Several fabs that still run 150 mm wafers can't get enough SMIF pods, so we want to make our own: a sealed, bottom-opening box that keeps one SEMI E1 cassette of 25 wafers in clean air between tools. Plan on 5,000 a year, at a build cost of about 120 euros with tooling spread over three years. Operators carry it one-handed in gloves and want to see the wafers. Empty it should stay under 1.5 kg, and it stands on shelves 270 mm wide and 240 mm deep. A full cassette weighs 1 kg. Count a jerk as 100 N on the handle and 30 N on the closed door. Nothing may rattle, and a knock mustn't open it.

The port is given. Its guides, 25 mm high, take a base of 228 x 210 mm, and it clamps the shell on a face 34 mm above the port plate. Two pins, 3.175 mm thick and 9.14 mm high on a 26.72 mm circle, turn 70 degrees with up to 1.7 N m. Three registration pins, 6.35 x 16.26 mm, stand at (-66, 68), (-66, -68) and (80, 0) from the centre, x pointing to the cassette's open side. The open cassette sits 18.5 mm above the plate. Some of this is carried over from the 200 mm standard, so try it on a real port before cutting tools. The door must not go in backwards.

Expect 30,000 openings, 15 to 40 °C in use, and a wash in deionised water every three months with drying at 60 °C. Base and door must drain static to the port. Customers screw a tracking tag on the left side, holes 60 mm apart. We mould and assemble in our own clean area, with a toolroom; local suppliers do machining, sheet metal, castings, rubber, wire, extrusions, thermoforming and coating.

**Design reasoning**

**What the port and the cassette leave open**

The cassette stays on the door while the port parts door and shell. So the shell must pass over 25 exposed wafers without touching them, yet hold them still when shut. The latch must fit under a cassette seat only 18.5 mm above the port plate.

A loaded pod weighs about 2.35 kg, or 23 N, so the 100 N jerk is over four times its weight. At 1.7 N m, each port pin pushes with 1.7 / 0.0267 = 64 N.

**A clear dome on a black ring**

A one-piece shell would have to be both clear and static-dissipative, and its inward sealing lip would trap the mould's core. I split it: a clear polycarbonate dome, and a base frame in dissipative polycarbonate that carries lip, latch pockets and the faces that stand in the port's guides.

The dome's wall is 3 mm. Its walls and roof cover about 0.15 m², so each further millimetre weighs 180 g and 4 mm would break the 1.5 kg limit. Aluminium sheet of 2 mm would add about 270 g and hide the wafers. PETG is cheaper than polycarbonate but softens too near the drying temperature. A thermoformed dome saves tooling but can't carry the bosses, ribs and spigot needed inside.

Even with only 26 mm of hand room, a handle on the front would fill the shelf's 240 mm depth, and the pod would hang tilted in one hand. So it goes on top. The roof's middle is sunk 11.5 mm to take it. Around that recess the roof stays high, because the wafer retainer needs the height there.

**Drawing the door shut without rubbing at the seal**

The door needs fingers that come out over ledges in the frame and then pull up. The simple way is to slide them up wedges. But 1.4 mm of rise within 4.4 mm of reach is an 18 degree slope. At a friction of 0.25 that doesn't hold itself, and it rubs under full load at the door's edge.

I separate the motions. A central hub turns with the port's pins. Its two cranks first slide two latch plates 6.5 mm outward, unloaded. Then the cranks run in arcs about the hub, so the plates stay put while two ramps lift their inner ends. Each plate rocks 4.5 degrees on supports 83 mm from the centre, and its fingers draw the door up 0.8 mm.

I estimate up to 120 N on the ledges from gasket, cassette and hold-down. That is 60 N a plate, and 60 x 22 / 56 = 24 N on each ramp, or 30 N with the jerk on the door. The ramps end level, so this load doesn't turn the hub back, and a knock along a plate meets an arc. Two spring arms on the hub drop behind posts at each end of the turn and rest unbent.

The plates are 3 mm 7075-T6, blanked and hard anodised; one die serves both sides. The hub is acetal. Crank pins and crowned followers are PEEK, which rubs on the plates and the hub without grease. All of this lies below the door's ceiling, outside the clean air.

**Ledges that need no slides**

The frame's finished latch pockets open only toward the door; the outer wall beside them has no windows. Moulded in one piece, the sills would be undercuts needing slides. Four equal ledges, welded in from below by ultrasound, close the pockets instead, and the frame comes from a plain open-and-shut mould. The cost target decides this.

**Soft seals and a hole to breathe**

The gasket's line is about 730 mm long, so every 0.1 N/mm costs the latch 73 N. A solid section is too stiff. Both seals are a thin silicone bead on a web between two legs, and the web bends.

A tight box would pump air past them: 3 °C of warming makes about 1 kPa, or 34 N on the 188 x 182 mm mouth. A 3.5 mm hole in the door, with a bought 37 mm filter under it, takes up such changes.

**Holding cassette and wafers**

A clear spring disc under the roof presses on the cassette. Its two wings bend 2.8 mm under a 143 mm cassette; I estimate 15 N.

A fixed cushion on the wall would rub every wafer as the shell lifts. Instead a bar hangs on two parallel wire links. With the door away, its weight swings it 8.2 mm toward the wall. The closing door lifts its feet, and it swings in against the wafers. Its two edges touch 64 mm apart, clear of the 57.5 mm wafer flat. The links spring 1.2 mm, for an estimated 12 N over 25 wafers.

**Finding the port**

The door's three sockets are slots, just under 6.8 mm wide above their lead-in, that point at the hub, so shrinkage and warmth don't bind them. Two pins on the door's left corners meet webs in the frame if the door is reversed.

**Making it at 5,000 a year**

At this volume moulding pays for the shell, door and latch mouldings. That asks for draft, even walls and ribs thinner than the wall; only the retainer bar needs slides. The seals are compression moulded and post-cured, the links bent from stainless wire. The tag holder is die-cut from 2 mm clear sheet and bent hot, which saves a mould. Screws, M4 inserts and filter are bought.

**Assembly**

1. Screw the handle to the dome from inside, over two silicone washers. Press the hold-down onto its spigot; its caps cover the screw heads. Add the tag holder.
2. Snap the links into the retainer frame, spring their ends into the bar, and slide the set into the dome.
3. Weld the ledges into the base frame, fit inserts and dome seal, and screw the dome down at its four corners.
4. Fit gasket and filter to the door body, then plates with followers, then the hub with its pins. Close with the cover and ten screws.
5. Put the door in unlatched and turn the hub.

**Check against the brief**

- Shelf 270 x 240 mm: met, 240.4 x 212 mm over the tag holder and flange.
- Empty mass 1.5 kg: met, about 1.35 kg.
- Port faces: the base is 228 x 210 mm at its widest, the clamping face 34 mm up, the open seat 18.5 mm up. Docking is to be tested on a port before tools are cut.
- Latch torque 1.7 N m: to be tested; I estimate up to 1.0 N m, and 1.4 N m on opening if friction reaches 0.4.
- Handle, 100 N: the grip sees 100 x 83 / 4 = 2,075 N mm, about 16 MPa against polycarbonate's yield of some 60 MPa, so the grip itself holds. The screw joints and dome roof are to be tested.
- Door, 30 N: to be tested, with the gasket's squeeze measured under load.
- Clean air inside, use at 15 to 40 °C, rattle, knocks and 30,000 openings: to be tested.
- Wash and drying at 60 °C: to be tested. Alkali and solvents would craze the polycarbonate.
- Static: frame and door are dissipative; the path to the port is to be tested. The clear dome, hold-down and retainer are insulators and can charge. Whether the wafers can bear that stays open: the charge must be measured and the fabs asked for their limit. If it is exceeded, hold-down and retainer must become dissipative and the dome needs a dissipative coating.
- Reversed door: met, the corner pins stop it about 3 mm short of its place.
- Tag: two holes 60 mm apart on the left, met.
- Cost, 120 euros: not costed. Parts, labour and tools, spread over 15,000 pods, must be priced before release. Slide-free frame, shared ledge tool, one plate die and the sheet tag holder serve it.

Other weak spots: the handle's opening is only 82 x 26 mm, so a large gloved hand may carry with three fingers; this is to be tested with operators, and the grip made longer and higher if they can't hold it securely. The hold-down stays bent while a cassette is inside and will lose some force. What remains after long storage at 40 °C must be measured; if the cassette comes loose, the wings need more bend or thickness. Gasket and retainer bar should be renewed yearly.

design.py (build123d, millimetres) builds the pieces and their assembly, and ends with product, the parts list, where each made piece names the folder of its shop programs. Its other words: bodies: what moves as one, the first standing still; joins: how the copies of a body hold; joints: a tree, each at 0 in the pose drawn; after: joints that move first; holds_by: the pair that keeps a setting, or hand, or load; stops: copies that meet at the end of a range; loops: pins that close a linkage; followers: pushed along until they touch; order: each copy with the way it comes from, and how far; show: about six seconds of the product at work; comes_out: pulls right out; pushed: stays until it is moved on; bends: pressed aside as the other moves; limbs: a latch, tab or flap that bends as part of its piece; carries: the load of its use; yearly: how many are made in a year; spec: the ratings, loads, sizes and flows of such a product; turn: leaves its place by turning. Part 1 of 2:

FILE: design.py
"""150 mm SMIF wafer pod, shut and latched. The cassette's open side looks toward +x."""
from math import acos, cos, degrees, radians, sin, sqrt, tan

from build123d import *


DRAFT, RIB_DRAFT, EDGE_R = 1, 0.5, 0.8
PLAY, RUN = 0.2, 0.3  # clearances
UP = (Align.CENTER, Align.CENTER, Align.MIN)
DOWN = (Align.CENTER, Align.CENTER, Align.MAX)

# Dome
WALL = 3
DOME_X, DOME_Y, DOME_BEVEL = 207, 195.5, 18
TOP_Z, TOP_R, BEVEL_R = 184, 11, 4
RECESS_D, RECESS_Z, RECESS_DRAFT, RECESS_R = 135, 172.5, 5, 1.5
GATE_D, GATE_H, GATE_DISH_D = 12, 0.5, 20
POCKET_X, POCKET_W, POCKET_Z, POCKET_R = 80, 40, 180.5, 4
FLANGE_X, FLANGE_Y, FLANGE_R = 230, 212, 8
DECK_Z, SKIRT_Z, SKIRT_T, SKIRT_GAP = 31, 27, 1.6, 0.4
FLANGE_Z = DECK_Z + WALL
PAD_L, PAD_W, PAD_H = 22, 15, 1
MARK_L, MARK_W, MARK_Y = 13, 1.6, 102.5
CORNERS = [(sx * (FLANGE_X / 2 - FLANGE_R), sy * (FLANGE_Y / 2 - FLANGE_R)) for sx in (1, -1) for sy in (1, -1)]
TAG_SCREW_X, TAG_SCREW_Y = 86.5, 12
BOSS_D, PILOT_D, CLEAR_3, CLEAR_4 = 7, 2.5, 3.4, 4.5
TAG_BOSS_H = 11
FLANGE_HOLE_D = 4.8  # ISO 273 coarse, since dome and frame shrink differently

# Handle
HANDLE_Z, KNEE_Z, GRIP_Z = 209.5, 199.5, 198.5
HANDLE_X, KNEE_X, GRIP_X, HANDLE_W = 51.5, 57, 41.5, 25
HANDLE_T, HANDLE_R, GRIP_R = 2.5, 3, 6
HANDLE_SCREW_X, WASHER_D = 46, 18
HANDLE_BOSS_D, HANDLE_BOSS_H, HANDLE_PILOT_D = 8.6, 15, 3.4
WASHER_BORE, WASHER_T, WASHER_SEAT, WASHER_PAD_D = 4, 1.5, 1.2, 22

# Tag holder
TAG_T, TAG_R, TAG_LEAN = 2, 3, 10
TONGUE_X, TONGUE_W, TAG_KNEE_X = 81.5, 35, 103
TAG_W, TAG_Z = 90, 50
TAG_TOE_X = -DOME_X / 2 + (TAG_Z - DECK_Z) * tan(radians(DRAFT)) - PLAY
TAG_SHOULDER_Z, TAG_HOLE_DROP, TAG_HOLE_PITCH = 160, 50, 60

# Base frame
FRAME_X, FRAME_Y, FRAME_R, FRAME_T = 228, 210, 7, 2.2
BAY_W, BAY_Z, RIB_T = 169, 21, 1.5
MOUTH_X, MOUTH_Y, MOUTH_R, LIP_T = 188, 182, 12, 2.4  # passes a SEMI E1 cassette, taken as 178 wide
DECK_T, DOOR_GAP, LEDGE_T = 3.5, 0.4, 2.8
INSERT_D, INSERT_L, INSERT_BOSS_D = 5, 8, 11
HAUNCH = 2.8

# Seals, of silicone 40 Shore A
SEAL_OUT, SEAL_W = 4, 5.5
SEAL_LEG, SEAL_BEAD = 1, 1.2
SEAL_T, SEAL_WEB, SEAL_H, SEAL_GROOVE = 1.5, 0.6, 2.1, 1.6
GASKET_W, GASKET_T, GASKET_WEB, GASKET_H = 6.4, 3, 0.8, 4.2
GASKET_GRIP, TOE_H, VENT_W, VENT_PITCH = 0.2, 0.8, 4, 100

# Door; here and in the latch, heights that don't add DOOR_Z count from the door's underside
DOOR_X, DOOR_Y, DOOR_R, DOOR_LEAD = 204, 196, 15, 1
DOOR_H, DOOR_T = 18.5, 2.5
DOOR_Z = 0.8  # the latch draws the door up by this
SEAT_Z, CEILING_Z = DOOR_Z + DOOR_H, DOOR_H - DOOR_T
GUIDE_H, GUIDE_DRAFT, GUIDE_W, GUIDE_R = 3, 15, 5, 1.8
CROSSBAR_GAP = 5.4  # takes the crossbar of a SEMI E1 cassette
BLOCK_X, BLOCK_IN_Y, BLOCK_OUT_Y = 18, 33, 54.5
SHORT_GUIDE_X, LONG_GUIDE_X = -39, 60.5
RAIL_X, RAIL_Y, RAIL_L = 33, 65.5, 52
POST_X, POST_Y, POST_D, POST_TOP_D, POST_H = -66, 68, 12, 9, 7.5
STUD_X, STUD_Y, STUD_D, STUD_H = -84, 56, 8, 1.5
DIMPLES, DIMPLE_D, DIMPLE_H = [(-48, 0), (37.5, 0)], 7, 1
RIB_X, RIB_YS, GROOVE_WALL, SILL_H = 24, (33.5, 55, 68), 2, 2
COVER_T, CUP_D, CUP_BORE, CUP_Z, HEAD_Z = 2, 10, 6.4, 4.5, 2.7
GUIDE_BOSS_X, GUIDE_RIB_X = 39, 87
COVER_SCREWS = [(s * GUIDE_BOSS_X, 0) for s in (1, -1)]
COVER_SCREWS += [(sx * x, sy * y) for x, y in ((RIB_X, RIB_YS[0]), (81, RIB_YS[2])) for sx in (1, -1) for sy in (1, -1)]
REGISTERS = [(POST_X, POST_Y), (POST_X, -POST_Y), (80, 0)]
REGISTER_D, REGISTER_DEPTH, REGISTER_BOSS_D = 6.8, 16.7, 10.6  # for SEMI E19.4 registration pins 6.35 x 16.26
REGISTER_FLOAT, REGISTER_LEAD = 1.2, 1
KEY_X, KEY_Y, KEY_D, KEY_H = 95.3, 91.8, 3, 5  # orientation pins
FILTER_X, FILTER_D, FILTER_T, FILTER_OPEN_D, FILTER_Z = -61.5, 37, 0.3, 31, 14.5

# Latch
DRIVE_PCD, DRIVE_D, DRIVE_DEPTH, DRIVE_LEAD = 26.72, 3.4, 14, 0.6  # for SEMI E19.4 latch pins 3.175 x 9.14
LOCKED, LATCH_TURN = 4, 70  # SEMI E19.4: the pins stand 86 and 16 degrees from y
OVERTRAVEL, SLOT_SPARE = 1, 0.6  # the stops lie beyond the port's own turn
DWELL = 38  # over these last degrees the plates only rock
CRANK_R, CRANK_D, CRANK_SLOT_W, CRANK_Z = DRIVE_PCD / 2, 6, 6.5, CEILING_Z - 2 * PLAY
COLLAR_Z, COLLAR_T, COLLAR_D = 4.4, 1, 7.6
CRANK_PIN = Vector(CRANK_R, 0).rotate(Axis.Z, LOCKED)
STROKE, TIP_RECESS = 6.5, 1.5
HUB_R, HUB_T, JOURNAL_D, THRUST_R, STOP_D, STOP_ANGLE = 31, 2, 40, 25, 4, 45
TRACK_R, TRACK_W, RAMP_TURN, RAMP_STEP = 26.5, 4, 42, 7
FOLLOWER_X, FOLLOWER_D, FOLLOWER_H, FOLLOWER_R, SHANK_D, TIGHT = 26.8, 10, 1.8, 12, 4, 0.1
DETENT_L, DETENT_T, DETENT_H, DETENT_Y, DETENT_D, DETENT_LIFT = 21, 2.8, 3.2, 29, 3, 0.9
DETENT_TIP, DETENT_LEAD = 3.5, 45  # the nose's lead-in: its length, and its angle to the arm
DETENT_NOSE = Vector(-DETENT_L / 2, DETENT_Y)
LEAD_NORMAL = Vector(0, 1).rotate(Axis.Z, DETENT_LEAD)
PLATE_T, PLATE_Z, NOSE_Y, NECK_Y, HEEL_Y, HEEL_ANGLE, FORK_X = 3, 6, 20, 6, -8, 22, 64
NOSE_X, NECK_X = 15, 19.5
ARM_Y, FINGER_W, FINGER_GAP, FINGER_L = 48, 10, 6, 12
ARM_W = 2 * FINGER_W + FINGER_GAP
TIP_X = DOOR_X / 2 - TIP_RECESS + STROKE
FULCRUM_X, SUPPORT_T, SUPPORT_L, ROCK = 83, 2, 24, 4.5
FULCRUM = Vector(FULCRUM_X, 0, DOOR_Z + PLATE_Z + PLATE_T / 2)
ROCKED = Pos(FULCRUM) * Rot(0, ROCK, 0) * Pos(-FULCRUM_X, 0, -PLATE_T / 2)  # the right plate, latched
WINDOW_W, WINDOW_Z = FINGER_W + 3, PLATE_Z + PLATE_T + 0.8
LEDGE_X = DOOR_X / 2 + DOOR_GAP + PLAY
LEDGE_L, LEDGE_W, LEDGE_H, LEDGE_FLOOR, LEDGE_WALL = 36, 10, 6.5, 2.5, 3.7
LEDGE_STEPS = ((LEDGE_W, LEDGE_FLOOR), (LEDGE_WALL, LEDGE_H))
LEAD_IN_L, LEAD_IN_H = 1.3, 0.8
LEDGE_RIB_Y, DIRECTOR_H = LEDGE_L / 2 - RIB_T, 0.4

# Cassette hold-down
CASSETTE_H = 143  # SEMI E1
HOLD_D, HOLD_T, HOLD_Z, HOLD_RING_D, HOLD_RING_H, HOLD_HUB_D = 124, 1.8, 164.3, 70, 0.5, 27
HOLD_KNEE_Y, HOLD_TOE_Y, HOLD_BEND_R = 38, 57, 10
HOLD_PRESS = 2.8  # the cassette bends both wings up by this
SPIGOT_D, SPIGOT_H, CRUSH, CRUSH_RIBS = 23.6, 3.8, 0.1, 6
CAP_D, CAP_BORE, CAP_FLOOR = 14, 11, 1.2

# Wafer retainer
WAFER_D = 150  # SEMI M1
WAFER_PRESS = 1.2  # the links spring by this when the bar meets the wafers
BAR_W = 68  # the cheeks straddle the wafer's SEMI M1 flat of 57.5
BAR_T, BAR_BACK_X, BAR_TOP_Z, CHEEK_R = 2.5, 79, 171, 1
BAR_EDGE_X = sqrt((WAFER_D / 2 + CHEEK_R) ** 2 - (BAR_W / 2 - BAR_T + CHEEK_R) ** 2) - CHEEK_R - WAFER_PRESS
WEB_LOW_Z, WEB_HIGH_Z, TIP_R = 32, 153, 2
FOOT, PEAK = (BAR_BACK_X - TIP_R, SEAT_Z + TIP_R), (73, BAR_TOP_Z - TIP_R)
WIRE_D, WIRE_R = 1.6, 2.5
LINK_L, LINK_W, LINK_KNEES, LINK_STUB, LINK_FLOAT = 21.5, 120, (8.5, 15), 8, 1
LINK_DROOP, LINK_SWING = 5, 47
LINK_HEIGHTS = (18, 90)
LADDER_W, LADDER_H, LADDER_T, LADDER_RAIL = 114.5, 141, 2.5, 12
HOOK_Y, HOOK_L, HOOK_T, HOOK_GRIP = 50, 8, 2, 3
PIVOT_H, CLIP_W, CLIP_H, CLIP_MOUTH, EAR_H = 3.7, 4.4, 5.4, 1.4, 11.5
SLIT_L, SLIT_W = 14, 1
RIGHT_WALL = Plane((DOME_X / 2 - WALL, 0, DECK_Z), x_dir=(0, -1, 0), z_dir=(-cos(radians(DRAFT)), 0, -sin(radians(DRAFT))))
WALL_PIVOTS = [RIGHT_WALL.from_local_coords((0, h, PIVOT_H)) for h in LINK_HEIGHTS]
BAR_PIVOTS = [p + Vector(-LINK_L, 0, 0).rotate(Axis.Y, -LINK_DROOP) for p in WALL_PIVOTS]
BAR_FREE = LINK_L * radians(LINK_SWING)  # lift of the shell by which the bar has left the door
RETREAT = LINK_L * (cos(radians(LINK_DROOP)) - cos(radians(LINK_DROOP + LINK_SWING)))


def level(z):
    return Plane.XY.offset(z)


def at_height(shapes, z):
    return shapes.filter_by(Plane.XY).filter_by_position(Axis.Z, z - 0.01, z + 0.01)


def rounded(x, y, r, grow=0, mode=Mode.ADD):
    """A rounded rectangle, grown all round."""
    return RectangleRounded(x + 2 * grow, y + 2 * grow, r + grow, mode=mode)


def pilot(d, depth):
    """A drafted blind hole of mean diameter d, sunk along the location's z."""
    flare = depth / 2 * tan(radians(RIB_DRAFT))
    return Cone(d / 2 + flare, d / 2 - flare, depth, align=UP, mode=Mode.SUBTRACT)


def octagon(grow, radius=0):
    """The dome's outline at its foot, grown all round."""
    with BuildSketch() as outline:
        Rectangle(DOME_X + 2 * grow, DOME_Y + 2 * grow)
        chamfer(outline.vertices(), DOME_BEVEL + grow * (2 - sqrt(2)))
        if radius:
            fillet(outline.vertices(), radius + grow)
    return outline.sketch


def seal_band(width):
    """A band along the line on which the dome seals to the base frame."""
    middle = SEAL_OUT - SEAL_W / 2
    return octagon(middle + width / 2, BEVEL_R) - octagon(middle - width / 2, BEVEL_R)


def gasket_band(width):
    """A band along the line on which the door seals to the base frame."""
    with BuildSketch() as band:
        rounded(MOUTH_X, MOUTH_Y, MOUTH_R, (LIP_T + width) / 2)
        rounded(MOUTH_X, MOUTH_Y, MOUTH_R, (LIP_T - width) / 2, Mode.SUBTRACT)
    return band.sketch


def dome_body(inset):
    """The dome's outside as a solid, or with an inset of one wall the room within."""
    with BuildPart() as body:
        with BuildSketch(level(DECK_Z)):
            add(octagon(-inset))
        extrude(amount=TOP_Z - inset - DECK_Z, taper=DRAFT)
        fillet(body.edges().group_by(Axis.Z)[-1], TOP_R - inset)
        fillet(body.edges().filter_by(lambda e: e.bounding_box().size.Z > 1), BEVEL_R - inset)
        with BuildSketch(level(RECESS_Z - inset)):
            Circle(RECESS_D / 2 + inset)
        extrude(amount=TOP_Z - RECESS_Z + 1, taper=-RECESS_DRAFT, mode=Mode.SUBTRACT)
        fillet(body.edges(Select.LAST).filter_by(lambda e: e.is_closed), RECESS_R)
        with BuildSketch(level(POCKET_Z - inset)):
            with GridLocations(2 * POCKET_X + POCKET_W, 0, 2, 1):
                rounded(POCKET_W, POCKET_W, POCKET_R, inset)
        pockets = extrude(amount=TOP_Z - POCKET_Z + 1, taper=-RECESS_DRAFT, mode=Mode.PRIVATE)
        for pocket in pockets.solids():
            add(pocket.fillet(EDGE_R + inset / 2, at_height(pocket.edges(), POCKET_Z - inset)), mode=Mode.SUBTRACT)
    return body.part


def make_dome():
    with BuildPart() as dome:
        # Flange with its skirt, screw pads and centre marks
        with BuildSketch(level(SKIRT_Z)):
            rounded(FLANGE_X, FLANGE_Y, FLANGE_R)
        extrude(amount=FLANGE_Z - SKIRT_Z, taper=DRAFT)
        fillet(dome.edges().group_by(Axis.Z)[-1], EDGE_R)
        with BuildSketch(level(SKIRT_Z)):
            rounded(FLANGE_X, FLANGE_Y, FLANGE_R, -SKIRT_T)
        extrude(amount=DECK_Z - SKIRT_Z, taper=DRAFT, mode=Mode.SUBTRACT)
        add(dome_body(0))
        fillet(at_height(dome.faces(), FLANGE_Z)[0].inner_wires()[0].edges(), RECESS_R)
        with BuildSketch(level(FLANGE_Z - PAD_H)):
            for x, y in CORNERS:
                SlotCenterPoint(Vector(x, y) - Vector(x / abs(x), y / abs(y)).normalized() * PAD_L / 2, (x, y), PAD_W)
        extrude(amount=2 * PAD_H, taper=DRAFT)
        with BuildSketch(level(FLANGE_Z)):
            with GridLocations(0, 2 * MARK_Y, 1, 2):
                SlotOverall(MARK_L, MARK_W)
        extrude(amount=PAD_H)
        add(dome_body(WALL), mode=Mode.SUBTRACT)
        with Locations((0, 0, RECESS_Z)):
            Cylinder(GATE_D / 2, GATE_H, align=UP)
        with Locations((0, 0, RECESS_Z - WALL)):
            Cylinder(SPIGOT_D / 2, SPIGOT_H, align=DOWN)  # carries the hold-down
        with BuildSketch(level(RECESS_Z - WALL + GATE_H)):
            Circle(GATE_DISH_D / 2)
        extrude(amount=-GATE_H - SPIGOT_H, taper=-RECESS_DRAFT, mode=Mode.SUBTRACT)
        # Blind screw bosses under both pockets
        with BuildSketch(level(POCKET_Z - WALL)):
            with GridLocations(2 * TAG_SCREW_X, 2 * TAG_SCREW_Y, 2, 2):
                Circle(BOSS_D / 2)
        extrude(amount=WALL - TAG_BOSS_H, taper=DRAFT)
        with Locations(-level(POCKET_Z)), GridLocations(2 * TAG_SCREW_X, 2 * TAG_SCREW_Y, 2, 2):
            pilot(PILOT_D, TAG_BOSS_H - 2)
        # Two slotted ribs take the top edge of the retainer frame
        x, _, z = RIGHT_WALL.from_local_coords((0, LADDER_H - HOOK_GRIP + 2 * RUN, LADDER_T + PLAY))
        with BuildPart():
            with BuildSketch(level(TOP_Z)):
                with Locations((x, HOOK_Y), (x, -HOOK_Y)):
                    Rectangle(HOOK_L, HOOK_T)
            extrude(amount=z - 2 * HOOK_GRIP - TOP_Z, taper=RIB_DRAFT)
            with BuildSketch(Plane.XZ):
                Polygon((x, z), (x - EDGE_R, z - HOOK_L), (x + HOOK_L, z - HOOK_L), (x + HOOK_L, z), align=None)
            extrude(amount=DOME_Y / 2, both=True, mode=Mode.SUBTRACT)
            add(dome_body(WALL / 2), mode=Mode.INTERSECT)
        # Seats of the handle's washers, backed to a full wall, and the flange's screw holes
        with Locations(level(RECESS_Z - WALL)), GridLocations(2 * HANDLE_SCREW_X, 0, 2, 1):
            Cone(WASHER_PAD_D / 2 - WASHER_SEAT, WASHER_PAD_D / 2, WASHER_SEAT, align=DOWN)
        with Locations(level(RECESS_Z)), GridLocations(2 * HANDLE_SCREW_X, 0, 2, 1):
            CounterBoreHole(CLEAR_4 / 2, WASHER_D / 2 + PLAY, WASHER_SEAT, WALL + WASHER_SEAT)
        with Locations(level(FLANGE_Z + PAD_H)), Locations(*CORNERS):
            Hole(FLANGE_HOLE_D / 2, WALL + PAD_H)
    return dome.part


def hold_down_line():
    """The hold-down's underside as (y, z): flat in the middle, with two wings that end in upturned toes."""
    toe_z = SEAT_Z + CASSETTE_H - HOLD_PRESS - RUN  # the bend rounds off RUN
    wing = [(HOLD_KNEE_Y, HOLD_Z), (HOLD_TOE_Y, toe_z), (HOLD_D / 2 + 1, toe_z + 1)]
    return [(-y, z) for y, z in reversed(wing)] + wing


def make_hold_down():
    """A clear spring disc under the recess, drawn free; it presses the cassette onto the door."""
    ceiling = RECESS_Z - WALL
    with BuildPart() as spring:
        with BuildSketch(Plane.YZ):
            with BuildLine():
                FilletPolyline(*hold_down_line(), radius=HOLD_BEND_R)
                offset(amount=HOLD_T, side=Side.LEFT)
            make_face()
        extrude(amount=HOLD_D, both=True)
        Cylinder(HOLD_D / 2, TOP_Z, align=UP, mode=Mode.INTERSECT)
        with Locations(level(HOLD_Z + HOLD_T)):
            Torus(HOLD_RING_D / 2, HOLD_RING_H)
        # The hub grips the dome's spigot by crush ribs
        with Locations(level(HOLD_Z + CAP_FLOOR)):
            height = ceiling - HOLD_Z - CAP_FLOOR
            Cone(HOLD_HUB_D / 2, (HOLD_HUB_D - PLAY) / 2, height, align=UP)
            Cone(SPIGOT_D / 2 + PLAY, SPIGOT_D / 2 + RUN, height, align=UP, mode=Mode.SUBTRACT)
            with PolarLocations(SPIGOT_D / 2 - CRUSH + EDGE_R, CRUSH_RIBS):
                Cylinder(EDGE_R, height - 1, align=UP)
                with Locations((0, 0, height - 1)):
                    Cone(EDGE_R, EDGE_R / 2, 1, align=UP)
        # Caps shut the heads of the handle's screws off from the wafers
        with Locations(level(HOLD_Z + CAP_FLOOR)), GridLocations(2 * HANDLE_SCREW_X, 0, 2, 1):
            Cylinder(CAP_D / 2, ceiling - WASHER_SEAT - HOLD_Z - CAP_FLOOR, align=UP)
            Cylinder(CAP_BORE / 2, ceiling - HOLD_Z, align=UP, mode=Mode.SUBTRACT)
    return spring.part


def handle_arch(inset):
    """The grip and legs as a solid arch, or with an inset of one wall the channel in it."""
    with BuildPart() as arch:
        with BuildSketch(level(HANDLE_Z)):
            Rectangle(2 * KNEE_X + 2, HANDLE_W - 2 * inset)
        extrude(amount=RECESS_Z + inset - HANDLE_Z, taper=RIB_DRAFT)
        with BuildSketch(Plane.XZ) as opening:
            with Locations((0, RECESS_Z)):
                Trapezoid(2 * (GRIP_X + inset), GRIP_Z + inset - RECESS_Z, 90 - DRAFT, align=(Align.CENTER, Align.MIN))
            fillet(opening.vertices().group_by(Axis.Y)[-1], HANDLE_R + inset)
        extrude(amount=HANDLE_W, both=True, mode=Mode.SUBTRACT)
        rim = arch.edges(Select.LAST).filter_by(lambda e: abs(e.center().Y) > 1 and e.center().Z > RECESS_Z + inset + 1)
        fillet(rim, GRIP_R - inset)
    return arch.part


def handle_outline():
    """The handle as seen from the front."""
    with BuildSketch(Plane.XZ) as outline:
        right = [(HANDLE_X, RECESS_Z), (KNEE_X, KNEE_Z), (HANDLE_X, HANDLE_Z)]
        Polygon(*right, *[(-x, z) for x, z in reversed(right)], align=None)
        fillet(outline.vertices(), HANDLE_R)
    return outline.sketch


def make_handle():
    with BuildPart() as handle:
        extrude(handle_outline(), HANDLE_W, both=True)
        add(handle_arch(0), mode=Mode.INTERSECT)
        add(handle_arch(HANDLE_T), mode=Mode.SUBTRACT)
        # Blind screw bosses in the legs
        with BuildSketch(level(RECESS_Z + HANDLE_T)):
            with GridLocations(2 * HANDLE_SCREW_X, 0, 2, 1):
                Circle(HANDLE_BOSS_D / 2)
        extrude(amount=HANDLE_BOSS_H - HANDLE_T, taper=DRAFT)
        with Locations(level(RECESS_Z)), GridLocations(2 * HANDLE_SCREW_X, 0, 2, 1):
            pilot(HANDLE_PILOT_D, HANDLE_BOSS_H - 2)
    return handle.part


def tag_x(z):
    """Where the outside of the tag holder's leaning plate lies at a height."""
    return -TAG_KNEE_X - (POCKET_Z + TAG_T - z) * tan(radians(TAG_LEAN))


def make_tag_holder():
    top = POCKET_Z + TAG_T
    with BuildPart() as holder:
        with BuildSketch(Plane.XZ):
            with BuildLine():
                FilletPolyline((-TONGUE_X, top), (tag_x(top), top), (tag_x(TAG_Z), TAG_Z), (TAG_TOE_X, TAG_Z), radius=TAG_R + TAG_T)
                offset(amount=TAG_T, side=Side.LEFT)
            make_face()
        extrude(amount=TAG_W / 2, both=True)
        plate = Plane((tag_x(TAG_SHOULDER_Z), 0, TAG_SHOULDER_Z), x_dir=(0, -1, 0), z_dir=Vector(-1, 0, 0).rotate(Axis.Y, TAG_LEAN))
        with BuildSketch(plate):
            with GridLocations(TONGUE_W + TAG_W, 0, 2, 1):
                Rectangle(TAG_W, TAG_W, align=(Align.CENTER, Align.MIN))
        extrude(amount=TAG_W / 2, both=True, mode=Mode.SUBTRACT)
        fillet(holder.edges().filter_by(lambda e: abs(e.length - TAG_T) < 0.01), TAG_R)
        # Holes for a tracking tag
        with Locations(plate), Locations((0, -TAG_HOLE_DROP)), GridLocations(TAG_HOLE_PITCH, 0, 2, 1):
            Hole(CLEAR_3 / 2, 2 * TAG_T)
        with Locations((-TAG_SCREW_X, 0, top)), GridLocations(0, 2 * TAG_SCREW_Y, 1, 2):
            Hole(CLEAR_3 / 2, TAG_T)
    return holder.part


def ledge_blank(room=0):
    """An angle that fills the foot of the base frame under one pair of latch windows, or with room its seat, open toward the door."""
    with BuildPart() as blank:
        for width, height in LEDGE_STEPS:
            with BuildSketch():
                with Locations((LEDGE_X - room, 0)):
                    Rectangle(width + room, LEDGE_L + room, align=(Align.MIN, Align.CENTER))
            extrude(amount=height, taper=DRAFT)
    return blank.part


def make_latch_ledge():
    """It closes a latch pocket from below. Its two sills have a lead-in, and slope as the latched fingers do."""
    crest, end = LEDGE_X + LEAD_IN_L, LEDGE_X + LEDGE_W
    with BuildPart() as ledge:
        add(ledge_blank())
        for side in (1, -1):
            with BuildSketch(Plane(ROCKED * Plane.XZ.location).offset(side * (FINGER_W + FINGER_GAP) / 2)) as sill:
                Polygon((crest - 2 * LEAD_IN_L, -2 * LEAD_IN_H), (crest, 0), (end, 0), (end, LEDGE_H), (LEDGE_X - 1, LEDGE_H), align=None)
                fillet(sill.vertices().sort_by_distance((crest, 0, 0))[0], EDGE_R)
            extrude(amount=WINDOW_W / 2, both=True, mode=Mode.SUBTRACT)
        # Energy directors under the frame's three ribs, drawn as moulded; the weld melts them down
        for width, height in LEDGE_STEPS:
            with BuildSketch(Plane.YZ.offset(LEDGE_X + PLAY)):
                with Locations((0, height)), GridLocations(LEDGE_RIB_Y, 0, 3, 1):
                    Polygon((-DIRECTOR_H, 0), (DIRECTOR_H, 0), (0, DIRECTOR_H), align=None)
            extrude(amount=width - 2 * PLAY)
    return ledge.part


def make_base_frame():
    under_deck = DECK_Z - DECK_T
    with BuildPart() as frame:
        # Outer wall, and the deck that enters the dome's skirt
        with BuildSketch(level(SKIRT_Z - PLAY)):
            rounded(FRAME_X, FRAME_Y, FRAME_R)
        extrude(amount=PLAY - SKIRT_Z, taper=RIB_DRAFT)
        with BuildSketch(level(SKIRT_Z - PLAY)):
            rounded(FLANGE_X, FLANGE_Y, FLANGE_R, -SKIRT_T - SKIRT_GAP)
        extrude(amount=DECK_Z - SKIRT_Z + PLAY, taper=DRAFT)
        with BuildSketch():
            rounded(FRAME_X, FRAME_Y, FRAME_R, -FRAME_T)
        extrude(amount=under_deck, taper=RIB_DRAFT, mode=Mode.SUBTRACT)
        # Haunches carry the wall's full thickness past the step, for the melt
        with BuildSketch(Plane.XZ):
            x = FRAME_X / 2 - FRAME_T
            Polygon((x, under_deck), (x - HAUNCH, under_deck), (x, under_deck - HAUNCH), align=None)
            mirror(about=Plane.YZ)
        extrude(amount=FRAME_Y / 2 - FRAME_R, both=True)
        # Ribs to the inner wall close the front and rear bays and the latch pockets
        with BuildSketch(level(under_deck)):
            with GridLocations(BAY_W + RIB_T / 2, 0, 2, 1):
                Rectangle(FRAME_T, FRAME_Y - FRAME_T)
            with GridLocations(0, ARM_Y, 1, 3):
                Rectangle(FRAME_X - FRAME_T, RIB_T)
            with GridLocations(0, 2 * ARM_Y, 1, 2), GridLocations(0, 2 * LEDGE_RIB_Y, 1, 2):
                Rectangle(FRAME_X - FRAME_T, RIB_T)
            Rectangle(DOOR_X, DOOR_Y, mode=Mode.SUBTRACT)
        extrude(amount=-under_deck, taper=RIB_DRAFT)
        with BuildSketch(Plane.XZ):
            Trapezoid(BAY_W, BAY_Z, 90 - DRAFT, align=(Align.CENTER, Align.MIN))
        extrude(amount=FRAME_Y, both=True, mode=Mode.SUBTRACT)
        # Inner wall round the door
        with BuildSketch(level(under_deck)):
            rounded(DOOR_X, DOOR_Y, DOOR_R, DOOR_GAP + LEDGE_T)
        extrude(amount=-under_deck, taper=RIB_DRAFT)
        with BuildSketch():
            rounded(DOOR_X, DOOR_Y, DOOR_R, DOOR_GAP + PLAY)
        extrude(amount=under_deck, taper=RIB_DRAFT, mode=Mode.SUBTRACT)
        # Lip round the cassette's way; its lower edge meets the door's gasket
        with BuildSketch(level(under_deck)):
            rounded(MOUTH_X, MOUTH_Y, MOUTH_R, LIP_T)
        extrude(amount=SEAT_Z - under_deck, taper=RIB_DRAFT)
        with BuildSketch(level(DECK_Z)):
            rounded(MOUTH_X, MOUTH_Y, MOUTH_R)
        extrude(amount=-DECK_Z, taper=-RIB_DRAFT, mode=Mode.SUBTRACT)
        with BuildSketch(level(DECK_Z)):
            add(seal_band(SEAL_W + 2 * PLAY))
        extrude(amount=-SEAL_GROOVE, mode=Mode.SUBTRACT)
        # Insert bosses
        with BuildSketch(level(under_deck)):
            with Locations(*CORNERS):
                Circle(INSERT_BOSS_D / 2)
        extrude(amount=-INSERT_L, taper=DRAFT)
        with Locations(level(DECK_Z)), Locations(*CORNERS):
            Hole(INSERT_D / 2, INSERT_L + 1)
        # Blind latch pockets: windows in the inner wall only, and seats for the ledges
        with BuildSketch():
            with GridLocations(2 * LEDGE_X + LEDGE_T, 2 * ARM_Y, 2, 2), GridLocations(0, FINGER_W + FINGER_GAP, 1, 2):
                Rectangle(2 * LEDGE_T, WINDOW_W + PLAY)
        extrude(amount=DOOR_Z + WINDOW_Z, taper=DRAFT, mode=Mode.SUBTRACT)
        seat = ledge_blank(RUN)
        with PolarLocations(0, 2), GridLocations(0, 2 * ARM_Y, 1, 2):
            add(seat, mode=Mode.SUBTRACT)
        # Webs in the right corners bar the orientation pins of a reversed door
        with BuildSketch(level(under_deck)):
            with Locations(*[Location((KEY_X, s * KEY_Y), s * 45) for s in (1, -1)]):
                Rectangle(3 * KEY_D, RIB_T)
        extrude(amount=SEAT_Z + 1 - under_deck, taper=RIB_DRAFT)
        # Lugs that keep the retainer frame against the wall
        with BuildSketch(level(DECK_Z)):
            with Locations((RIGHT_WALL.origin.X - LADDER_T - PLAY, 0)), GridLocations(0, 2 * HOOK_Y, 1, 2):
                Rectangle(HOOK_T, HOOK_L, align=(Align.MAX, Align.CENTER))
        extrude(amount=HOOK_GRIP, taper=RECESS_DRAFT)
    return frame.part


def bridge_seal(band, width, top, web, height):
    """A bead on a web between two legs; the web bends, so a light load seals it."""
    with BuildPart() as seal:
        extrude(band(width), top)
        extrude(band(SEAL_BEAD), height)
        fillet(seal.edges().group_by(Axis.Z)[-1], SEAL_BEAD / 3)
        extrude(band(width - 2 * SEAL_LEG), top - web, mode=Mode.SUBTRACT)
    return seal.part


def make_dome_seal():
    return bridge_seal(seal_band, SEAL_W, SEAL_T, SEAL_WEB, SEAL_H)


def make_door_gasket():
    with BuildPart() as gasket:
        add(bridge_seal(gasket_band, GASKET_W, GASKET_T, GASKET_WEB, GASKET_H))
        # A ring on each leg grips in the door's groove
        extrude(gasket_band(GASKET_W + PLAY + 2 * GASKET_GRIP) - gasket_band(GASKET_W - SEAL_LEG), TOE_H, dir=(0, 0, 1))
        # Notches in the outer leg let air and wash water out from under the web
        with GridLocations(VENT_PITCH, MOUTH_Y + LIP_T + GASKET_W, 2, 2):
            Box(VENT_W, 3 * SEAL_LEG, GASKET_T - GASKET_WEB, align=UP, mode=Mode.SUBTRACT)
    return gasket.part


def drains():
    """Slots from the gasket's notches out through the door's rim, as solids."""
    with BuildPart() as slots:
        with PolarLocations(0, 2), Locations((0, (MOUTH_Y + LIP_T + GASKET_W) / 2, DOOR_H)), GridLocations(VENT_PITCH, 0, 2, 1):
            Box(VENT_W, VENT_W, GASKET_T, align=(Align.CENTER, Align.MIN, Align.MAX))
    return slots.part


def door_ribs():
    """They carry the gasket's load to the latch."""
    outer = ARM_Y + ARM_W / 2 + 2
    room = [(0, NOSE_Y + 4), (RIB_X + 2, NOSE_Y + 4), (FORK_X + 2, outer), (DOOR_X / 2, outer)]
    with BuildPart() as ribs:
        with BuildSketch(-level(CEILING_Z)):
            with Locations(*[(0, s * y) for y in RIB_YS for s in (1, -1)]):
                Rectangle(DOOR_X - DOOR_T, RIB_T)
        with BuildSketch(-level(CEILING_Z)):
            with Locations(*[(s * x, 0) for x in (RIB_X, GUIDE_BOSS_X) for s in (1, -1)]):
                Rectangle(RIB_T, DOOR_Y - DOOR_T)
        extrude(amount=CEILING_Z - COVER_T - RUN, taper=RIB_DRAFT)
        # Room for the hub, the cover's cups and the rocking plates
        Cylinder(GUIDE_BOSS_X, CUP_Z, align=UP, mode=Mode.SUBTRACT)
        with Locations(*COVER_SCREWS):
            Cylinder(CUP_D / 2 + RUN, CUP_Z, align=UP, mode=Mode.SUBTRACT)
        for angle in (0, 180):
            with BuildSketch(Plane(Rot(0, 0, angle) * Pos(FULCRUM_X, 0, WINDOW_Z) * Rot(0, ROCK, 0) * Pos(-FULCRUM_X, 0))):
                Polygon(*[(x, -y) for x, y in room], *reversed(room), align=None)
            extrude(amount=-DOOR_H, mode=Mode.SUBTRACT)
        with GridLocations(DOOR_X, 0, 2, 1):
            Box(DOOR_X - 2 * FULCRUM_X, 2 * outer, WINDOW_Z, align=UP, mode=Mode.SUBTRACT)
    return ribs.part


def register_slots(width):
    """Three slots that point at the hub, so that shrinkage and warmth neither bind the door nor shift it."""
    with BuildSketch() as slots:
        for place in map(Vector, REGISTERS):
            SlotCenterPoint(place, place + place.normalized() * REGISTER_FLOAT / 2, width)
    return slots.sketch


def make_door_body():
    under_groove = DOOR_H - GASKET_T - GROOVE_WALL
    with BuildPart() as door:
        with BuildSketch(level(DOOR_H)):
            rounded(DOOR_X, DOOR_Y, DOOR_R)
        extrude(amount=COVER_T - DOOR_H, taper=RIB_DRAFT)
        chamfer(door.edges().group_by(Axis.Z)[-1], DOOR_LEAD)
        with BuildSketch(level(COVER_T)):
            rounded(DOOR_X, DOOR_Y, DOOR_R, -DOOR_T)
        extrude(amount=under_groove - COVER_T, taper=RIB_DRAFT, mode=Mode.SUBTRACT)
        with BuildSketch(level(under_groove)):
            rounded(MOUTH_X, MOUTH_Y, MOUTH_R, (LIP_T - GASKET_W) / 2 - GROOVE_WALL)
        extrude(amount=CEILING_Z - under_groove, taper=DRAFT, mode=Mode.SUBTRACT)
        fillet(at_height(door.edges(), CEILING_Z), EDGE_R)
        add(door_ribs())
        # Gasket groove, with a land between the gasket's legs
        with BuildSketch(level(DOOR_H)):
            add(gasket_band(GASKET_W + PLAY))
        extrude(amount=-GASKET_T, mode=Mode.SUBTRACT)
        with BuildSketch(level(DOOR_H - GASKET_T)):
            add(gasket_band(GASKET_W - 2 * SEAL_LEG))
        extrude(amount=TOE_H)
        add(drains(), mode=Mode.SUBTRACT)
        # Orientation pins
        with Locations((-KEY_X, 0, DOOR_H)), GridLocations(0, 2 * KEY_Y, 1, 2):
            Cone(KEY_D / 2, KEY_D / 2 - RUN, KEY_H, align=UP)
        # Cassette guides, their blocks cored from below
        gap = CROSSBAR_GAP / 2
        with BuildSketch(level(DOOR_H)) as guides:
            Polygon((-gap, BLOCK_IN_Y), (-gap, BLOCK_OUT_Y), (-BLOCK_X, BLOCK_OUT_Y), (-BLOCK_X, BLOCK_IN_Y + GUIDE_W),
                    (SHORT_GUIDE_X, BLOCK_IN_Y + GUIDE_W), (SHORT_GUIDE_X, BLOCK_IN_Y), align=None)
            Polygon((gap, BLOCK_OUT_Y), (gap, BLOCK_IN_Y), (BLOCK_X, BLOCK_IN_Y), (BLOCK_X, BLOCK_OUT_Y - GUIDE_W),
                    (LONG_GUIDE_X, BLOCK_OUT_Y - GUIDE_W), (LONG_GUIDE_X, BLOCK_OUT_Y), align=None)
            with Locations((RAIL_X, RAIL_Y)):
                Rectangle(RAIL_L, GUIDE_W)
            fillet(guides.vertices(), GUIDE_R)
            mirror(about=Plane.XZ)
        extrude(amount=GUIDE_H, dir=(0, 0, 1), taper=GUIDE_DRAFT)
        with BuildSketch(level(CEILING_Z)):
            with GridLocations(BLOCK_X + gap, BLOCK_IN_Y + BLOCK_OUT_Y, 2, 2):
                RectangleRounded(BLOCK_X - gap - 2 * DOOR_T, BLOCK_OUT_Y - BLOCK_IN_Y - 2 * DOOR_T, GUIDE_R)
        extrude(amount=GUIDE_H, taper=GUIDE_DRAFT, mode=Mode.SUBTRACT)
        with Locations((POST_X, 0, DOOR_H)), GridLocations(0, 2 * POST_Y, 1, 2):
            Cone(POST_D / 2, POST_TOP_D / 2, POST_H, align=UP)
        with Locations((STUD_X, 0, DOOR_H)), GridLocations(0, 2 * STUD_Y, 1, 2):
            Cone(STUD_D / 2, STUD_D / 2 - STUD_H, STUD_H, align=UP)
        fillet(at_height(door.edges(), DOOR_H + GUIDE_H) + at_height(door.edges(), DOOR_H + POST_H), GUIDE_R / 3)
        with Locations(level(DOOR_H)), Locations(*DIMPLES):
            Cone(DIMPLE_D / 4, DIMPLE_D / 2, DIMPLE_H, align=DOWN, mode=Mode.SUBTRACT)
        # Blind screw bosses; two of them guide the latch plates
        with BuildSketch(level(CEILING_Z)):
            with Locations(*COVER_SCREWS):
                Circle(BOSS_D / 2)
        extrude(amount=CUP_Z - CEILING_Z, taper=RIB_DRAFT)
        with Locations(level(CUP_Z)), Locations(*COVER_SCREWS):
            pilot(PILOT_D, CEILING_Z + RUN - CUP_Z)
        # Seat of the breather filter, which opens to the pod through the left dimple
        with BuildSketch(level(CEILING_Z)):
            with Locations((FILTER_X, 0)):
                Circle(FILTER_D / 2 + 1)
                Circle(FILTER_OPEN_D / 2, mode=Mode.SUBTRACT)
        extrude(amount=FILTER_Z - CEILING_Z)
        with Locations((*DIMPLES[0], DOOR_H)):
            Hole(DIMPLE_D / 4, DOOR_T)
        # Registration sockets with a lead-in; two run on up into the posts
        with BuildSketch(level(CEILING_Z)):
            add(register_slots(REGISTER_BOSS_D))
        extrude(amount=-CEILING_Z, taper=RIB_DRAFT)
        extrude(register_slots(REGISTER_D), REGISTER_DEPTH, taper=RIB_DRAFT, mode=Mode.SUBTRACT)
        extrude(register_slots(REGISTER_D + 2 * REGISTER_LEAD), 2 * REGISTER_LEAD, taper=30, mode=Mode.SUBTRACT)
        with Locations(level(REGISTER_DEPTH)), Locations(*REGISTERS[:2]):
            Cone(REGISTER_D / 2 - 2 * PLAY, POST_TOP_D / 2 - DOOR_T, POST_H, align=UP, mode=Mode.SUBTRACT)
        # Upper plate supports, guides beside the plates' arms, and finger windows
        add(supports(CEILING_Z, PLATE_Z + PLATE_T))
        with BuildSketch(level(CEILING_Z)):
            with GridLocations(2 * GUIDE_RIB_X, 2 * (ARM_Y + PLAY) + ARM_W + BOSS_D, 2, 2):
                RectangleRounded(SUPPORT_T, BOSS_D, EDGE_R)
        extrude(amount=CUP_Z + RUN - CEILING_Z, taper=RIB_DRAFT)
        with BuildSketch(level(COVER_T)):
            with GridLocations(DOOR_X, 2 * ARM_Y, 2, 2):
                Rectangle(4 * DOOR_T, ARM_W + 4 * RUN)
        extrude(amount=WINDOW_Z - COVER_T, taper=DRAFT, mode=Mode.SUBTRACT)
    return door.part


def supports(root_z, crest_z):
    """Four round-topped ribs on which the latch plates slide and rock."""
    with BuildPart() as ribs:
        with BuildSketch(level(root_z)):
            with GridLocations(2 * FULCRUM_X, 2 * ARM_Y, 2, 2):
                Rectangle(SUPPORT_T, SUPPORT_L)
        extrude(amount=crest_z - root_z, taper=RIB_DRAFT)
        fillet(at_height(ribs.edges(), crest_z).filter_by(lambda e: e.length > SUPPORT_T), EDGE_R)
    return ribs.part


def make_door_cover():
    nose_r = DETENT_NOSE.length
    post_r = nose_r + DETENT_D - DETENT_LIFT
    nose_angle = Vector(1, 0).get_angle(DETENT_NOSE)
    touch = degrees(acos((nose_r ** 2 + post_r ** 2 - DETENT_D ** 2) / (2 * nose_r * post_r)))
    lead_touch = 90 + DETENT_LEAD - nose_angle - degrees(acos((DETENT_NOSE.dot(LEAD_NORMAL) + DETENT_D) / post_r))
    with BuildPart() as cover:
        with BuildSketch():
            rounded(DOOR_X, DOOR_Y, DOOR_R, -PLAY)
            Circle(JOURNAL_D / 2, mode=Mode.SUBTRACT)
            add(register_slots(REGISTER_BOSS_D + 2 * PLAY), mode=Mode.SUBTRACT)
        extrude(amount=COVER_T)
        # Hub stops, and the posts behind which the detents drop, latched and unlatched
        with BuildSketch(level(COVER_T)):
            with PolarLocations(HUB_R, 2, STOP_ANGLE):
                Circle(STOP_D / 2)
            for turn in (lead_touch, LATCH_TURN - touch):
                with PolarLocations(post_r + DETENT_D / 2, 2, nose_angle + turn):
                    SlotCenterToCenter(DETENT_D, DETENT_D)
        extrude(amount=HUB_T + PLAY)
        # Lower plate supports and the sills of the finger windows
        add(supports(COVER_T, PLATE_Z - PLAY))
        with Locations(level(COVER_T)), GridLocations(DOOR_X - DOOR_T - 2 * PLAY, 2 * ARM_Y, 2, 2):
            Box(RIB_T, ARM_W, SILL_H, align=UP)
        # Cups that sink the screw heads
        with Locations(level(COVER_T)), Locations(*COVER_SCREWS):
            Cylinder(CUP_D / 2, CUP_Z - COVER_T, align=UP)
        with Locations(*COVER_SCREWS):
            Cylinder(CUP_BORE / 2, HEAD_Z, align=UP, mode=Mode.SUBTRACT)
            Hole(CLEAR_3 / 2)
    return cover.part


def make_cam_hub():
    top, rim_z = COVER_T + HUB_T, COVER_T + RUN
    crown = (ROCKED * Pos(FOLLOWER_X, 0, FOLLOWER_R - FOLLOWER_H)).position
    rise = crown.Z - FOLLOWER_R - DOOR_Z - top
    with BuildPart() as hub:
        with BuildSketch(Plane.XZ):
            r = JOURNAL_D / 2 - PLAY
            Polygon((0, PLAY), (r, PLAY), (r, COVER_T), (THRUST_R, COVER_T), (THRUST_R, rim_z), (HUB_R, rim_z), (HUB_R, top),
                    (r - HUB_T, top), (r - HUB_T, PLAY + HUB_T), (0, PLAY + HUB_T), align=None)
        revolve(axis=Axis.Z)
        # Two ramps, which flatten as the gasket's load grows
        for angle in range(-RAMP_TURN - RAMP_STEP, 2 * RAMP_STEP, RAMP_STEP):
            with BuildSketch(Plane.XZ.rotated((0, 0, angle))):
                with Locations((TRACK_R, rim_z + PLAY)):
                    Trapezoid(TRACK_W, top - rim_z - PLAY + rise * cos(radians(90 * angle / RAMP_TURN)), 90 - DRAFT, align=(Align.CENTER, Align.MIN))
        add(loft().rotate(Axis.Z, 180))
        # Notches whose ends meet the stops on the cover, and room for the detent arms
        spare = OVERTRAVEL - degrees(RUN / HUB_R)
        with BuildSketch():
            with PolarLocations(0, 2):
                SlotArc(CenterArc((0, 0), HUB_R, STOP_ANGLE + spare, -LATCH_TURN - 2 * spare, mode=Mode.PRIVATE), STOP_D + 2 * RUN)
                with Locations((DETENT_L / 2, DETENT_Y - DETENT_T - HUB_T)):
                    RectangleRounded(2 * HUB_R, HUB_R, EDGE_R, align=(Align.MAX, Align.MIN))
        extrude(amount=top, mode=Mode.SUBTRACT)
        # Two spring arms, whose noses click over the cover's posts at each end of the turn and then rest unbent
        with BuildSketch(level(rim_z)):
            with PolarLocations(0, 2), Locations(DETENT_NOSE):
                Rectangle(DETENT_L + DETENT_D, DETENT_T, align=(Align.MIN, Align.MAX))
                with Locations((DETENT_L, 0)):
                    Rectangle(2 * DETENT_T, 3 * DETENT_T, align=(Align.MIN, Align.MAX))
            Circle(HUB_R - PLAY, mode=Mode.INTERSECT)
            with PolarLocations(0, 2), Locations(DETENT_NOSE + (0, DETENT_D / 4 - DETENT_T / 2)):
                SlotOverall(DETENT_T + DETENT_D / 2, DETENT_D, rotation=90)
            # The arms run tip first as the latch opens; a flat lead-in lifts them over the posts
            x, y, _ = LEAD_NORMAL * DETENT_D / 2
            with PolarLocations(0, 2), Locations(DETENT_NOSE):
                Polygon((x, y), (-DETENT_TIP, y - (DETENT_TIP + x) * tan(radians(DETENT_LEAD))), (0, -DETENT_T), align=None)
        extrude(amount=DETENT_H)
        # Bosses for the crank pins
        with BuildSketch(level(PLAY + HUB_T)):
            with Locations(CRANK_PIN, -CRANK_PIN):
                Circle(CRANK_D / 2 + HUB_T)
        extrude(amount=COLLAR_Z - PLAY - HUB_T, taper=DRAFT)
        with Locations(CRANK_PIN, -CRANK_PIN):
            Hole((CRANK_D - TIGHT) / 2)
    return hub.part


def make_crank_pin():
    """Its bore takes a latch pin of the port, and its head drives a latch plate. Collar and top keep it and the hub captive."""
    r, bore, collar_top = CRANK_D / 2, DRIVE_D / 2, COLLAR_Z + COLLAR_T
    head = r - (CRANK_Z - collar_top) * tan(radians(RIB_DRAFT))
    flare = DRIVE_DEPTH / 3 * tan(radians(RIB_DRAFT))
    with BuildPart() as pin:
        with BuildSketch(Plane.XZ) as half:
            Polygon((bore + flare, PLAY), (r, PLAY), (r, COLLAR_Z), (COLLAR_D / 2, COLLAR_Z), (COLLAR_D / 2, collar_top), (r, collar_top),
                    (head, CRANK_Z), (0, CRANK_Z), (0, DRIVE_DEPTH), (bore - 2 * flare, DRIVE_DEPTH), align=None)
            chamfer(half.vertices().sort_by_distance((bore, 0, 0))[0], DRIVE_LEAD)
            chamfer(half.vertices().sort_by_distance((head, CRANK_Z, 0))[0], DRIVE_LEAD)
        revolve(axis=Axis.Z)
    return pin.part


def make_cam_follower():
    """A crowned button under the latch plate; it rides on the hub's ramp."""
    shank, rim = (SHANK_D + TIGHT) / 2, FOLLOWER_D / 2
    rim_z = FOLLOWER_R - FOLLOWER_H - sqrt(FOLLOWER_R ** 2 - rim ** 2)
    with BuildPart() as follower:
        with BuildSketch(Plane.XZ):
            with BuildLine():
                Polyline((0, -FOLLOWER_H), (0, 0), (EDGE_R, 0), (EDGE_R, PLATE_T), (shank, PLATE_T), (shank, 0), (rim, 0), (rim, rim_z))
                TangentArc((0, -FOLLOWER_H), (rim, rim_z), tangent=(1, 0))
            make_face()
        revolve(axis=Axis.Z)
        chamfer(at_height(follower.edges(), PLATE_T), RUN)
    return follower.part


def plate_outline():
    """Corners of the latch plate as (x, y, radius), from the hub's axis with the fingers out. The ramp rises beside its neck."""
    heel_x = lambda y: STROKE + 2 * PLAY - y * tan(radians(HEEL_ANGLE))
    inner, outer, notch = ARM_Y - ARM_W / 2, ARM_Y + ARM_W / 2, FINGER_GAP / 2
    arm = [(FULCRUM_X + 5, inner, 5), (TIP_X, inner, 2), (TIP_X, ARM_Y - notch, 2), (TIP_X - FINGER_L, ARM_Y - notch, 2),
           (TIP_X - FINGER_L, ARM_Y + notch, 2), (TIP_X, ARM_Y + notch, 2), (TIP_X, outer, 2), (FULCRUM_X - 5, outer, 5)]
    return [(heel_x(NOSE_Y), NOSE_Y, 2), (heel_x(HEEL_Y), HEEL_Y, 2), (TRACK_R, HEEL_Y, 5), *[(x, -y, r) for x, y, r in reversed(arm)],
            (FORK_X, 0, 8), *arm, (HUB_R + 5, NOSE_Y, 5), (HUB_R, NECK_Y, 2), (NECK_X, NECK_Y, 2), (NOSE_X, NOSE_Y, 6)]


def guide_slot():
    """Its ends and its width."""
    return Vector(GUIDE_BOSS_X - SLOT_SPARE, 0), Vector(GUIDE_BOSS_X + STROKE + SLOT_SPARE, 0), BOSS_D + PLAY

def crank_slot():
    """A straight leg, in which the crank slides the plate, and an arc about the hub, in which it leaves it still."""
    knee = CRANK_PIN.rotate(Axis.Z, DWELL)
    end = CRANK_PIN.rotate(Axis.Z, LATCH_TURN) + (STROKE, 0)
    end += (end - knee).normalized() * SLOT_SPARE
    with BuildSketch() as slot:
        SlotArc(CenterArc((0, 0), CRANK_R, LOCKED + DWELL, -DWELL - 2 * OVERTRAVEL, mode=Mode.PRIVATE), CRANK_SLOT_W)
        SlotCenterPoint((knee + end) / 2, end, CRANK_SLOT_W)
        fillet(slot.vertices().sort_by_distance(knee + (CRANK_D / 2, 0))[0], 2)
    return slot.sketch


def make_latch_plate():
    start, end, width = guide_slot()
    with BuildPart() as plate:
        with BuildSketch() as blank:
            Polygon(*[(x, y) for x, y, _ in plate_outline()], align=None)
            for x, y, r in plate_outline():
                fillet(blank.vertices().sort_by_distance((x, y, 0))[0], r)
            SlotCenterPoint((start + end) / 2, end, width, mode=Mode.SUBTRACT)
            add(crank_slot(), mode=Mode.SUBTRACT)
        extrude(amount=PLATE_T)
        with Locations((FOLLOWER_X, 0)):
            Hole(SHANK_D / 2)
    return plate.part


def make_retainer_frame():
    """Drawn lying down: y runs up the dome's wall, and the face z = 0 lies on it."""
    stop_y = sum(LINK_HEIGHTS) / 2
    bar_h = RIGHT_WALL.from_local_coords((0, stop_y, 0)).X - BAR_BACK_X
    shoulders = LINK_W + WIRE_D + 2 * PLAY
    rungs = [(0, y) for y in LINK_HEIGHTS]
    clip_pitch = LINK_W / 2 - WIRE_R - CLIP_W
    with BuildPart() as ladder:
        with BuildSketch() as outline:
            with Locations((0, LADDER_H / 2)), GridLocations(LADDER_W - LADDER_RAIL, 0, 2, 1):
                Rectangle(LADDER_RAIL, LADDER_H)
            with Locations((0, stop_y)):
                Rectangle(LADDER_W, LADDER_RAIL)
            with Locations(*rungs):
                Rectangle(shoulders + 3 * HOOK_T, LADDER_RAIL)
            fillet(outline.vertices(), 2)
            with Locations((0, LADDER_H)), GridLocations(2 * HOOK_Y, 0, 2, 1):
                Rectangle(HOOK_T + 2 * PLAY, 2 * HOOK_GRIP, mode=Mode.SUBTRACT)
        extrude(amount=LADDER_T)
        # Shoulders beside the links, and ears that keep them from swinging over centre
        with BuildSketch(level(LADDER_T)):
            with Locations(*rungs), GridLocations(shoulders + HOOK_T, 0, 2, 1):
                Rectangle(HOOK_T, WIRE_D + 2 * LADDER_T)
            with Locations(*rungs), Locations((0, (WIRE_D + LADDER_T) / 2)), GridLocations(shoulders - HOOK_T, 0, 2, 1):
                Rectangle(3 * HOOK_T, LADDER_T)
        extrude(amount=EAR_H - LADDER_T, taper=RIB_DRAFT)
        # A stop for the hanging bar, and two fins that keep it centred
        with BuildSketch(level(LADDER_T)):
            with Locations((0, stop_y)):
                SlotOverall(BAR_W / 2, HOOK_T)
        extrude(amount=bar_h - RETREAT - LADDER_T, taper=DRAFT)
        with BuildSketch(level(LADDER_T)):
            with Locations((0, stop_y)), GridLocations(BAR_W + RUN + LADDER_T, 0, 2, 1):
                SlotOverall(HOOK_L, LADDER_T, rotation=90)
        extrude(amount=bar_h + HOOK_GRIP - LADDER_T, taper=RIB_DRAFT)
        # Bearings into which the links snap; a slit through the rung lets each spring open
        with Locations(*rungs), GridLocations(clip_pitch, 0, 3, 1):
            Box(CLIP_W, CLIP_W, CLIP_H, align=UP)
            with Locations(level(PIVOT_H)):
                Cylinder((WIRE_D + PLAY) / 2, CLIP_W, rotation=(0, 90, 0), mode=Mode.SUBTRACT)
                Box(CLIP_W, CLIP_MOUTH, CLIP_H, align=UP, mode=Mode.SUBTRACT)
        with BuildSketch():
            with Locations(*rungs), GridLocations(clip_pitch, 0, 3, 1):
                SlotOverall(SLIT_L, SLIT_W)
        extrude(amount=PIVOT_H, taper=-DRAFT, mode=Mode.SUBTRACT)
    return ladder.part


def make_retainer_bar():
    with BuildPart() as bar:
        # Two pointed cheeks: their rounded front edges touch the wafers and their feet ride on the door
        with BuildSketch(Plane.XZ):
            with Locations((BAR_EDGE_X, WEB_LOW_Z)):
                Rectangle(BAR_BACK_X - BAR_EDGE_X, WEB_HIGH_Z - WEB_LOW_Z, align=Align.MIN)
            for (x, z), root, way in ((FOOT, WEB_LOW_Z, -1), (PEAK, WEB_HIGH_Z, 1)):
                with BuildLine():
                    Polyline((x - TIP_R, z), (BAR_EDGE_X, root), (BAR_BACK_X, root), (x + TIP_R, z))
                    ThreePointArc((x + TIP_R, z), (x, z + way * TIP_R), (x - TIP_R, z))
                make_face()
        extrude(amount=BAR_W / 2, both=True)
        with BuildSketch() as cheeks:
            with Locations((BAR_BACK_X, 0)), GridLocations(0, BAR_W - BAR_T, 1, 2):
                Trapezoid(BAR_T, BAR_BACK_X - BAR_EDGE_X, 90 - RIB_DRAFT, rotation=90, align=(Align.CENTER, Align.MIN))
            fillet(cheeks.vertices().group_by(Axis.X)[0], CHEEK_R)
        extrude(amount=TOP_Z, mode=Mode.INTERSECT)
        # Web between them, and the links' pivot holes
        with Locations((BAR_BACK_X, 0, WEB_LOW_Z)):
            Box(BAR_T, BAR_W - BAR_T, WEB_HIGH_Z - WEB_LOW_Z, align=(Align.MAX, Align.CENTER, Align.MIN))
        with Locations(*[Plane(p, z_dir=(0, 1, 0)) for p in BAR_PIVOTS]):
            Hole((WIRE_D + PLAY) / 2)
    return bar.part


def link_corners():
    """The wire's centre line; the run along y through the origin turns in the retainer frame."""
    neck = BAR_W / 2 + LINK_FLOAT + WIRE_R
    half = [(0, LINK_W / 2), (-LINK_KNEES[0], LINK_W / 2), (-LINK_KNEES[1], neck), (-LINK_L, neck), (-LINK_L, neck - LINK_STUB)]
    return [(x, -y) for x, y in reversed(half)] + half


def make_retainer_link():
    with BuildPart() as link:
        with BuildLine() as path:
            FilletPolyline(*link_corners(), radius=WIRE_R)
        with BuildSketch(Plane(link_corners()[0], z_dir=(0, 1, 0))):
            Circle(WIRE_D / 2)
        sweep(path=path.wire())
    return link.part


def make_sealing_washer():
    with BuildPart() as washer:
        Cylinder(WASHER_D / 2, WASHER_T, align=UP)
        Hole(WASHER_BORE / 2)
    return washer.part


def make_breather_filter():
    with BuildPart() as disc:
        Cylinder(FILTER_D / 2, FILTER_T, align=DOWN)
    return disc.part


def make_insert():  # M4
    with BuildPart() as insert:
        Cylinder(INSERT_D / 2, INSERT_L, align=DOWN)
        Hole(2)
    return insert.part


def make_screw(d, length, head_d, head_h, rim_h, point=0):
    """A cross-recessed screw with a domed head."""
    with BuildPart() as screw:
        with BuildSketch(Plane.XZ):
            with BuildLine():
                tip = (0.1 * d if point else 0.4 * d, -length), (d / 2, (point or 0.1 * d) - length)
                Polyline((0, head_h), (0, -length), *tip, (d / 2, 0), (head_d / 2, 0), (head_d / 2, rim_h))
                TangentArc((0, head_h), (head_d / 2, rim_h), tangent=(1, 0))
            make_face()
        revolve(axis=Axis.Z)
        for plane in (Plane.XZ, Plane.YZ):
            with BuildSketch(plane):
                Polygon((-0.6 * d, head_h), (-0.2 * d, 0.3 * head_h), (0.2 * d, 0.3 * head_h), (0.6 * d, head_h), align=None)
            extrude(amount=d / 8, both=True, mode=Mode.SUBTRACT)
    return screw.part
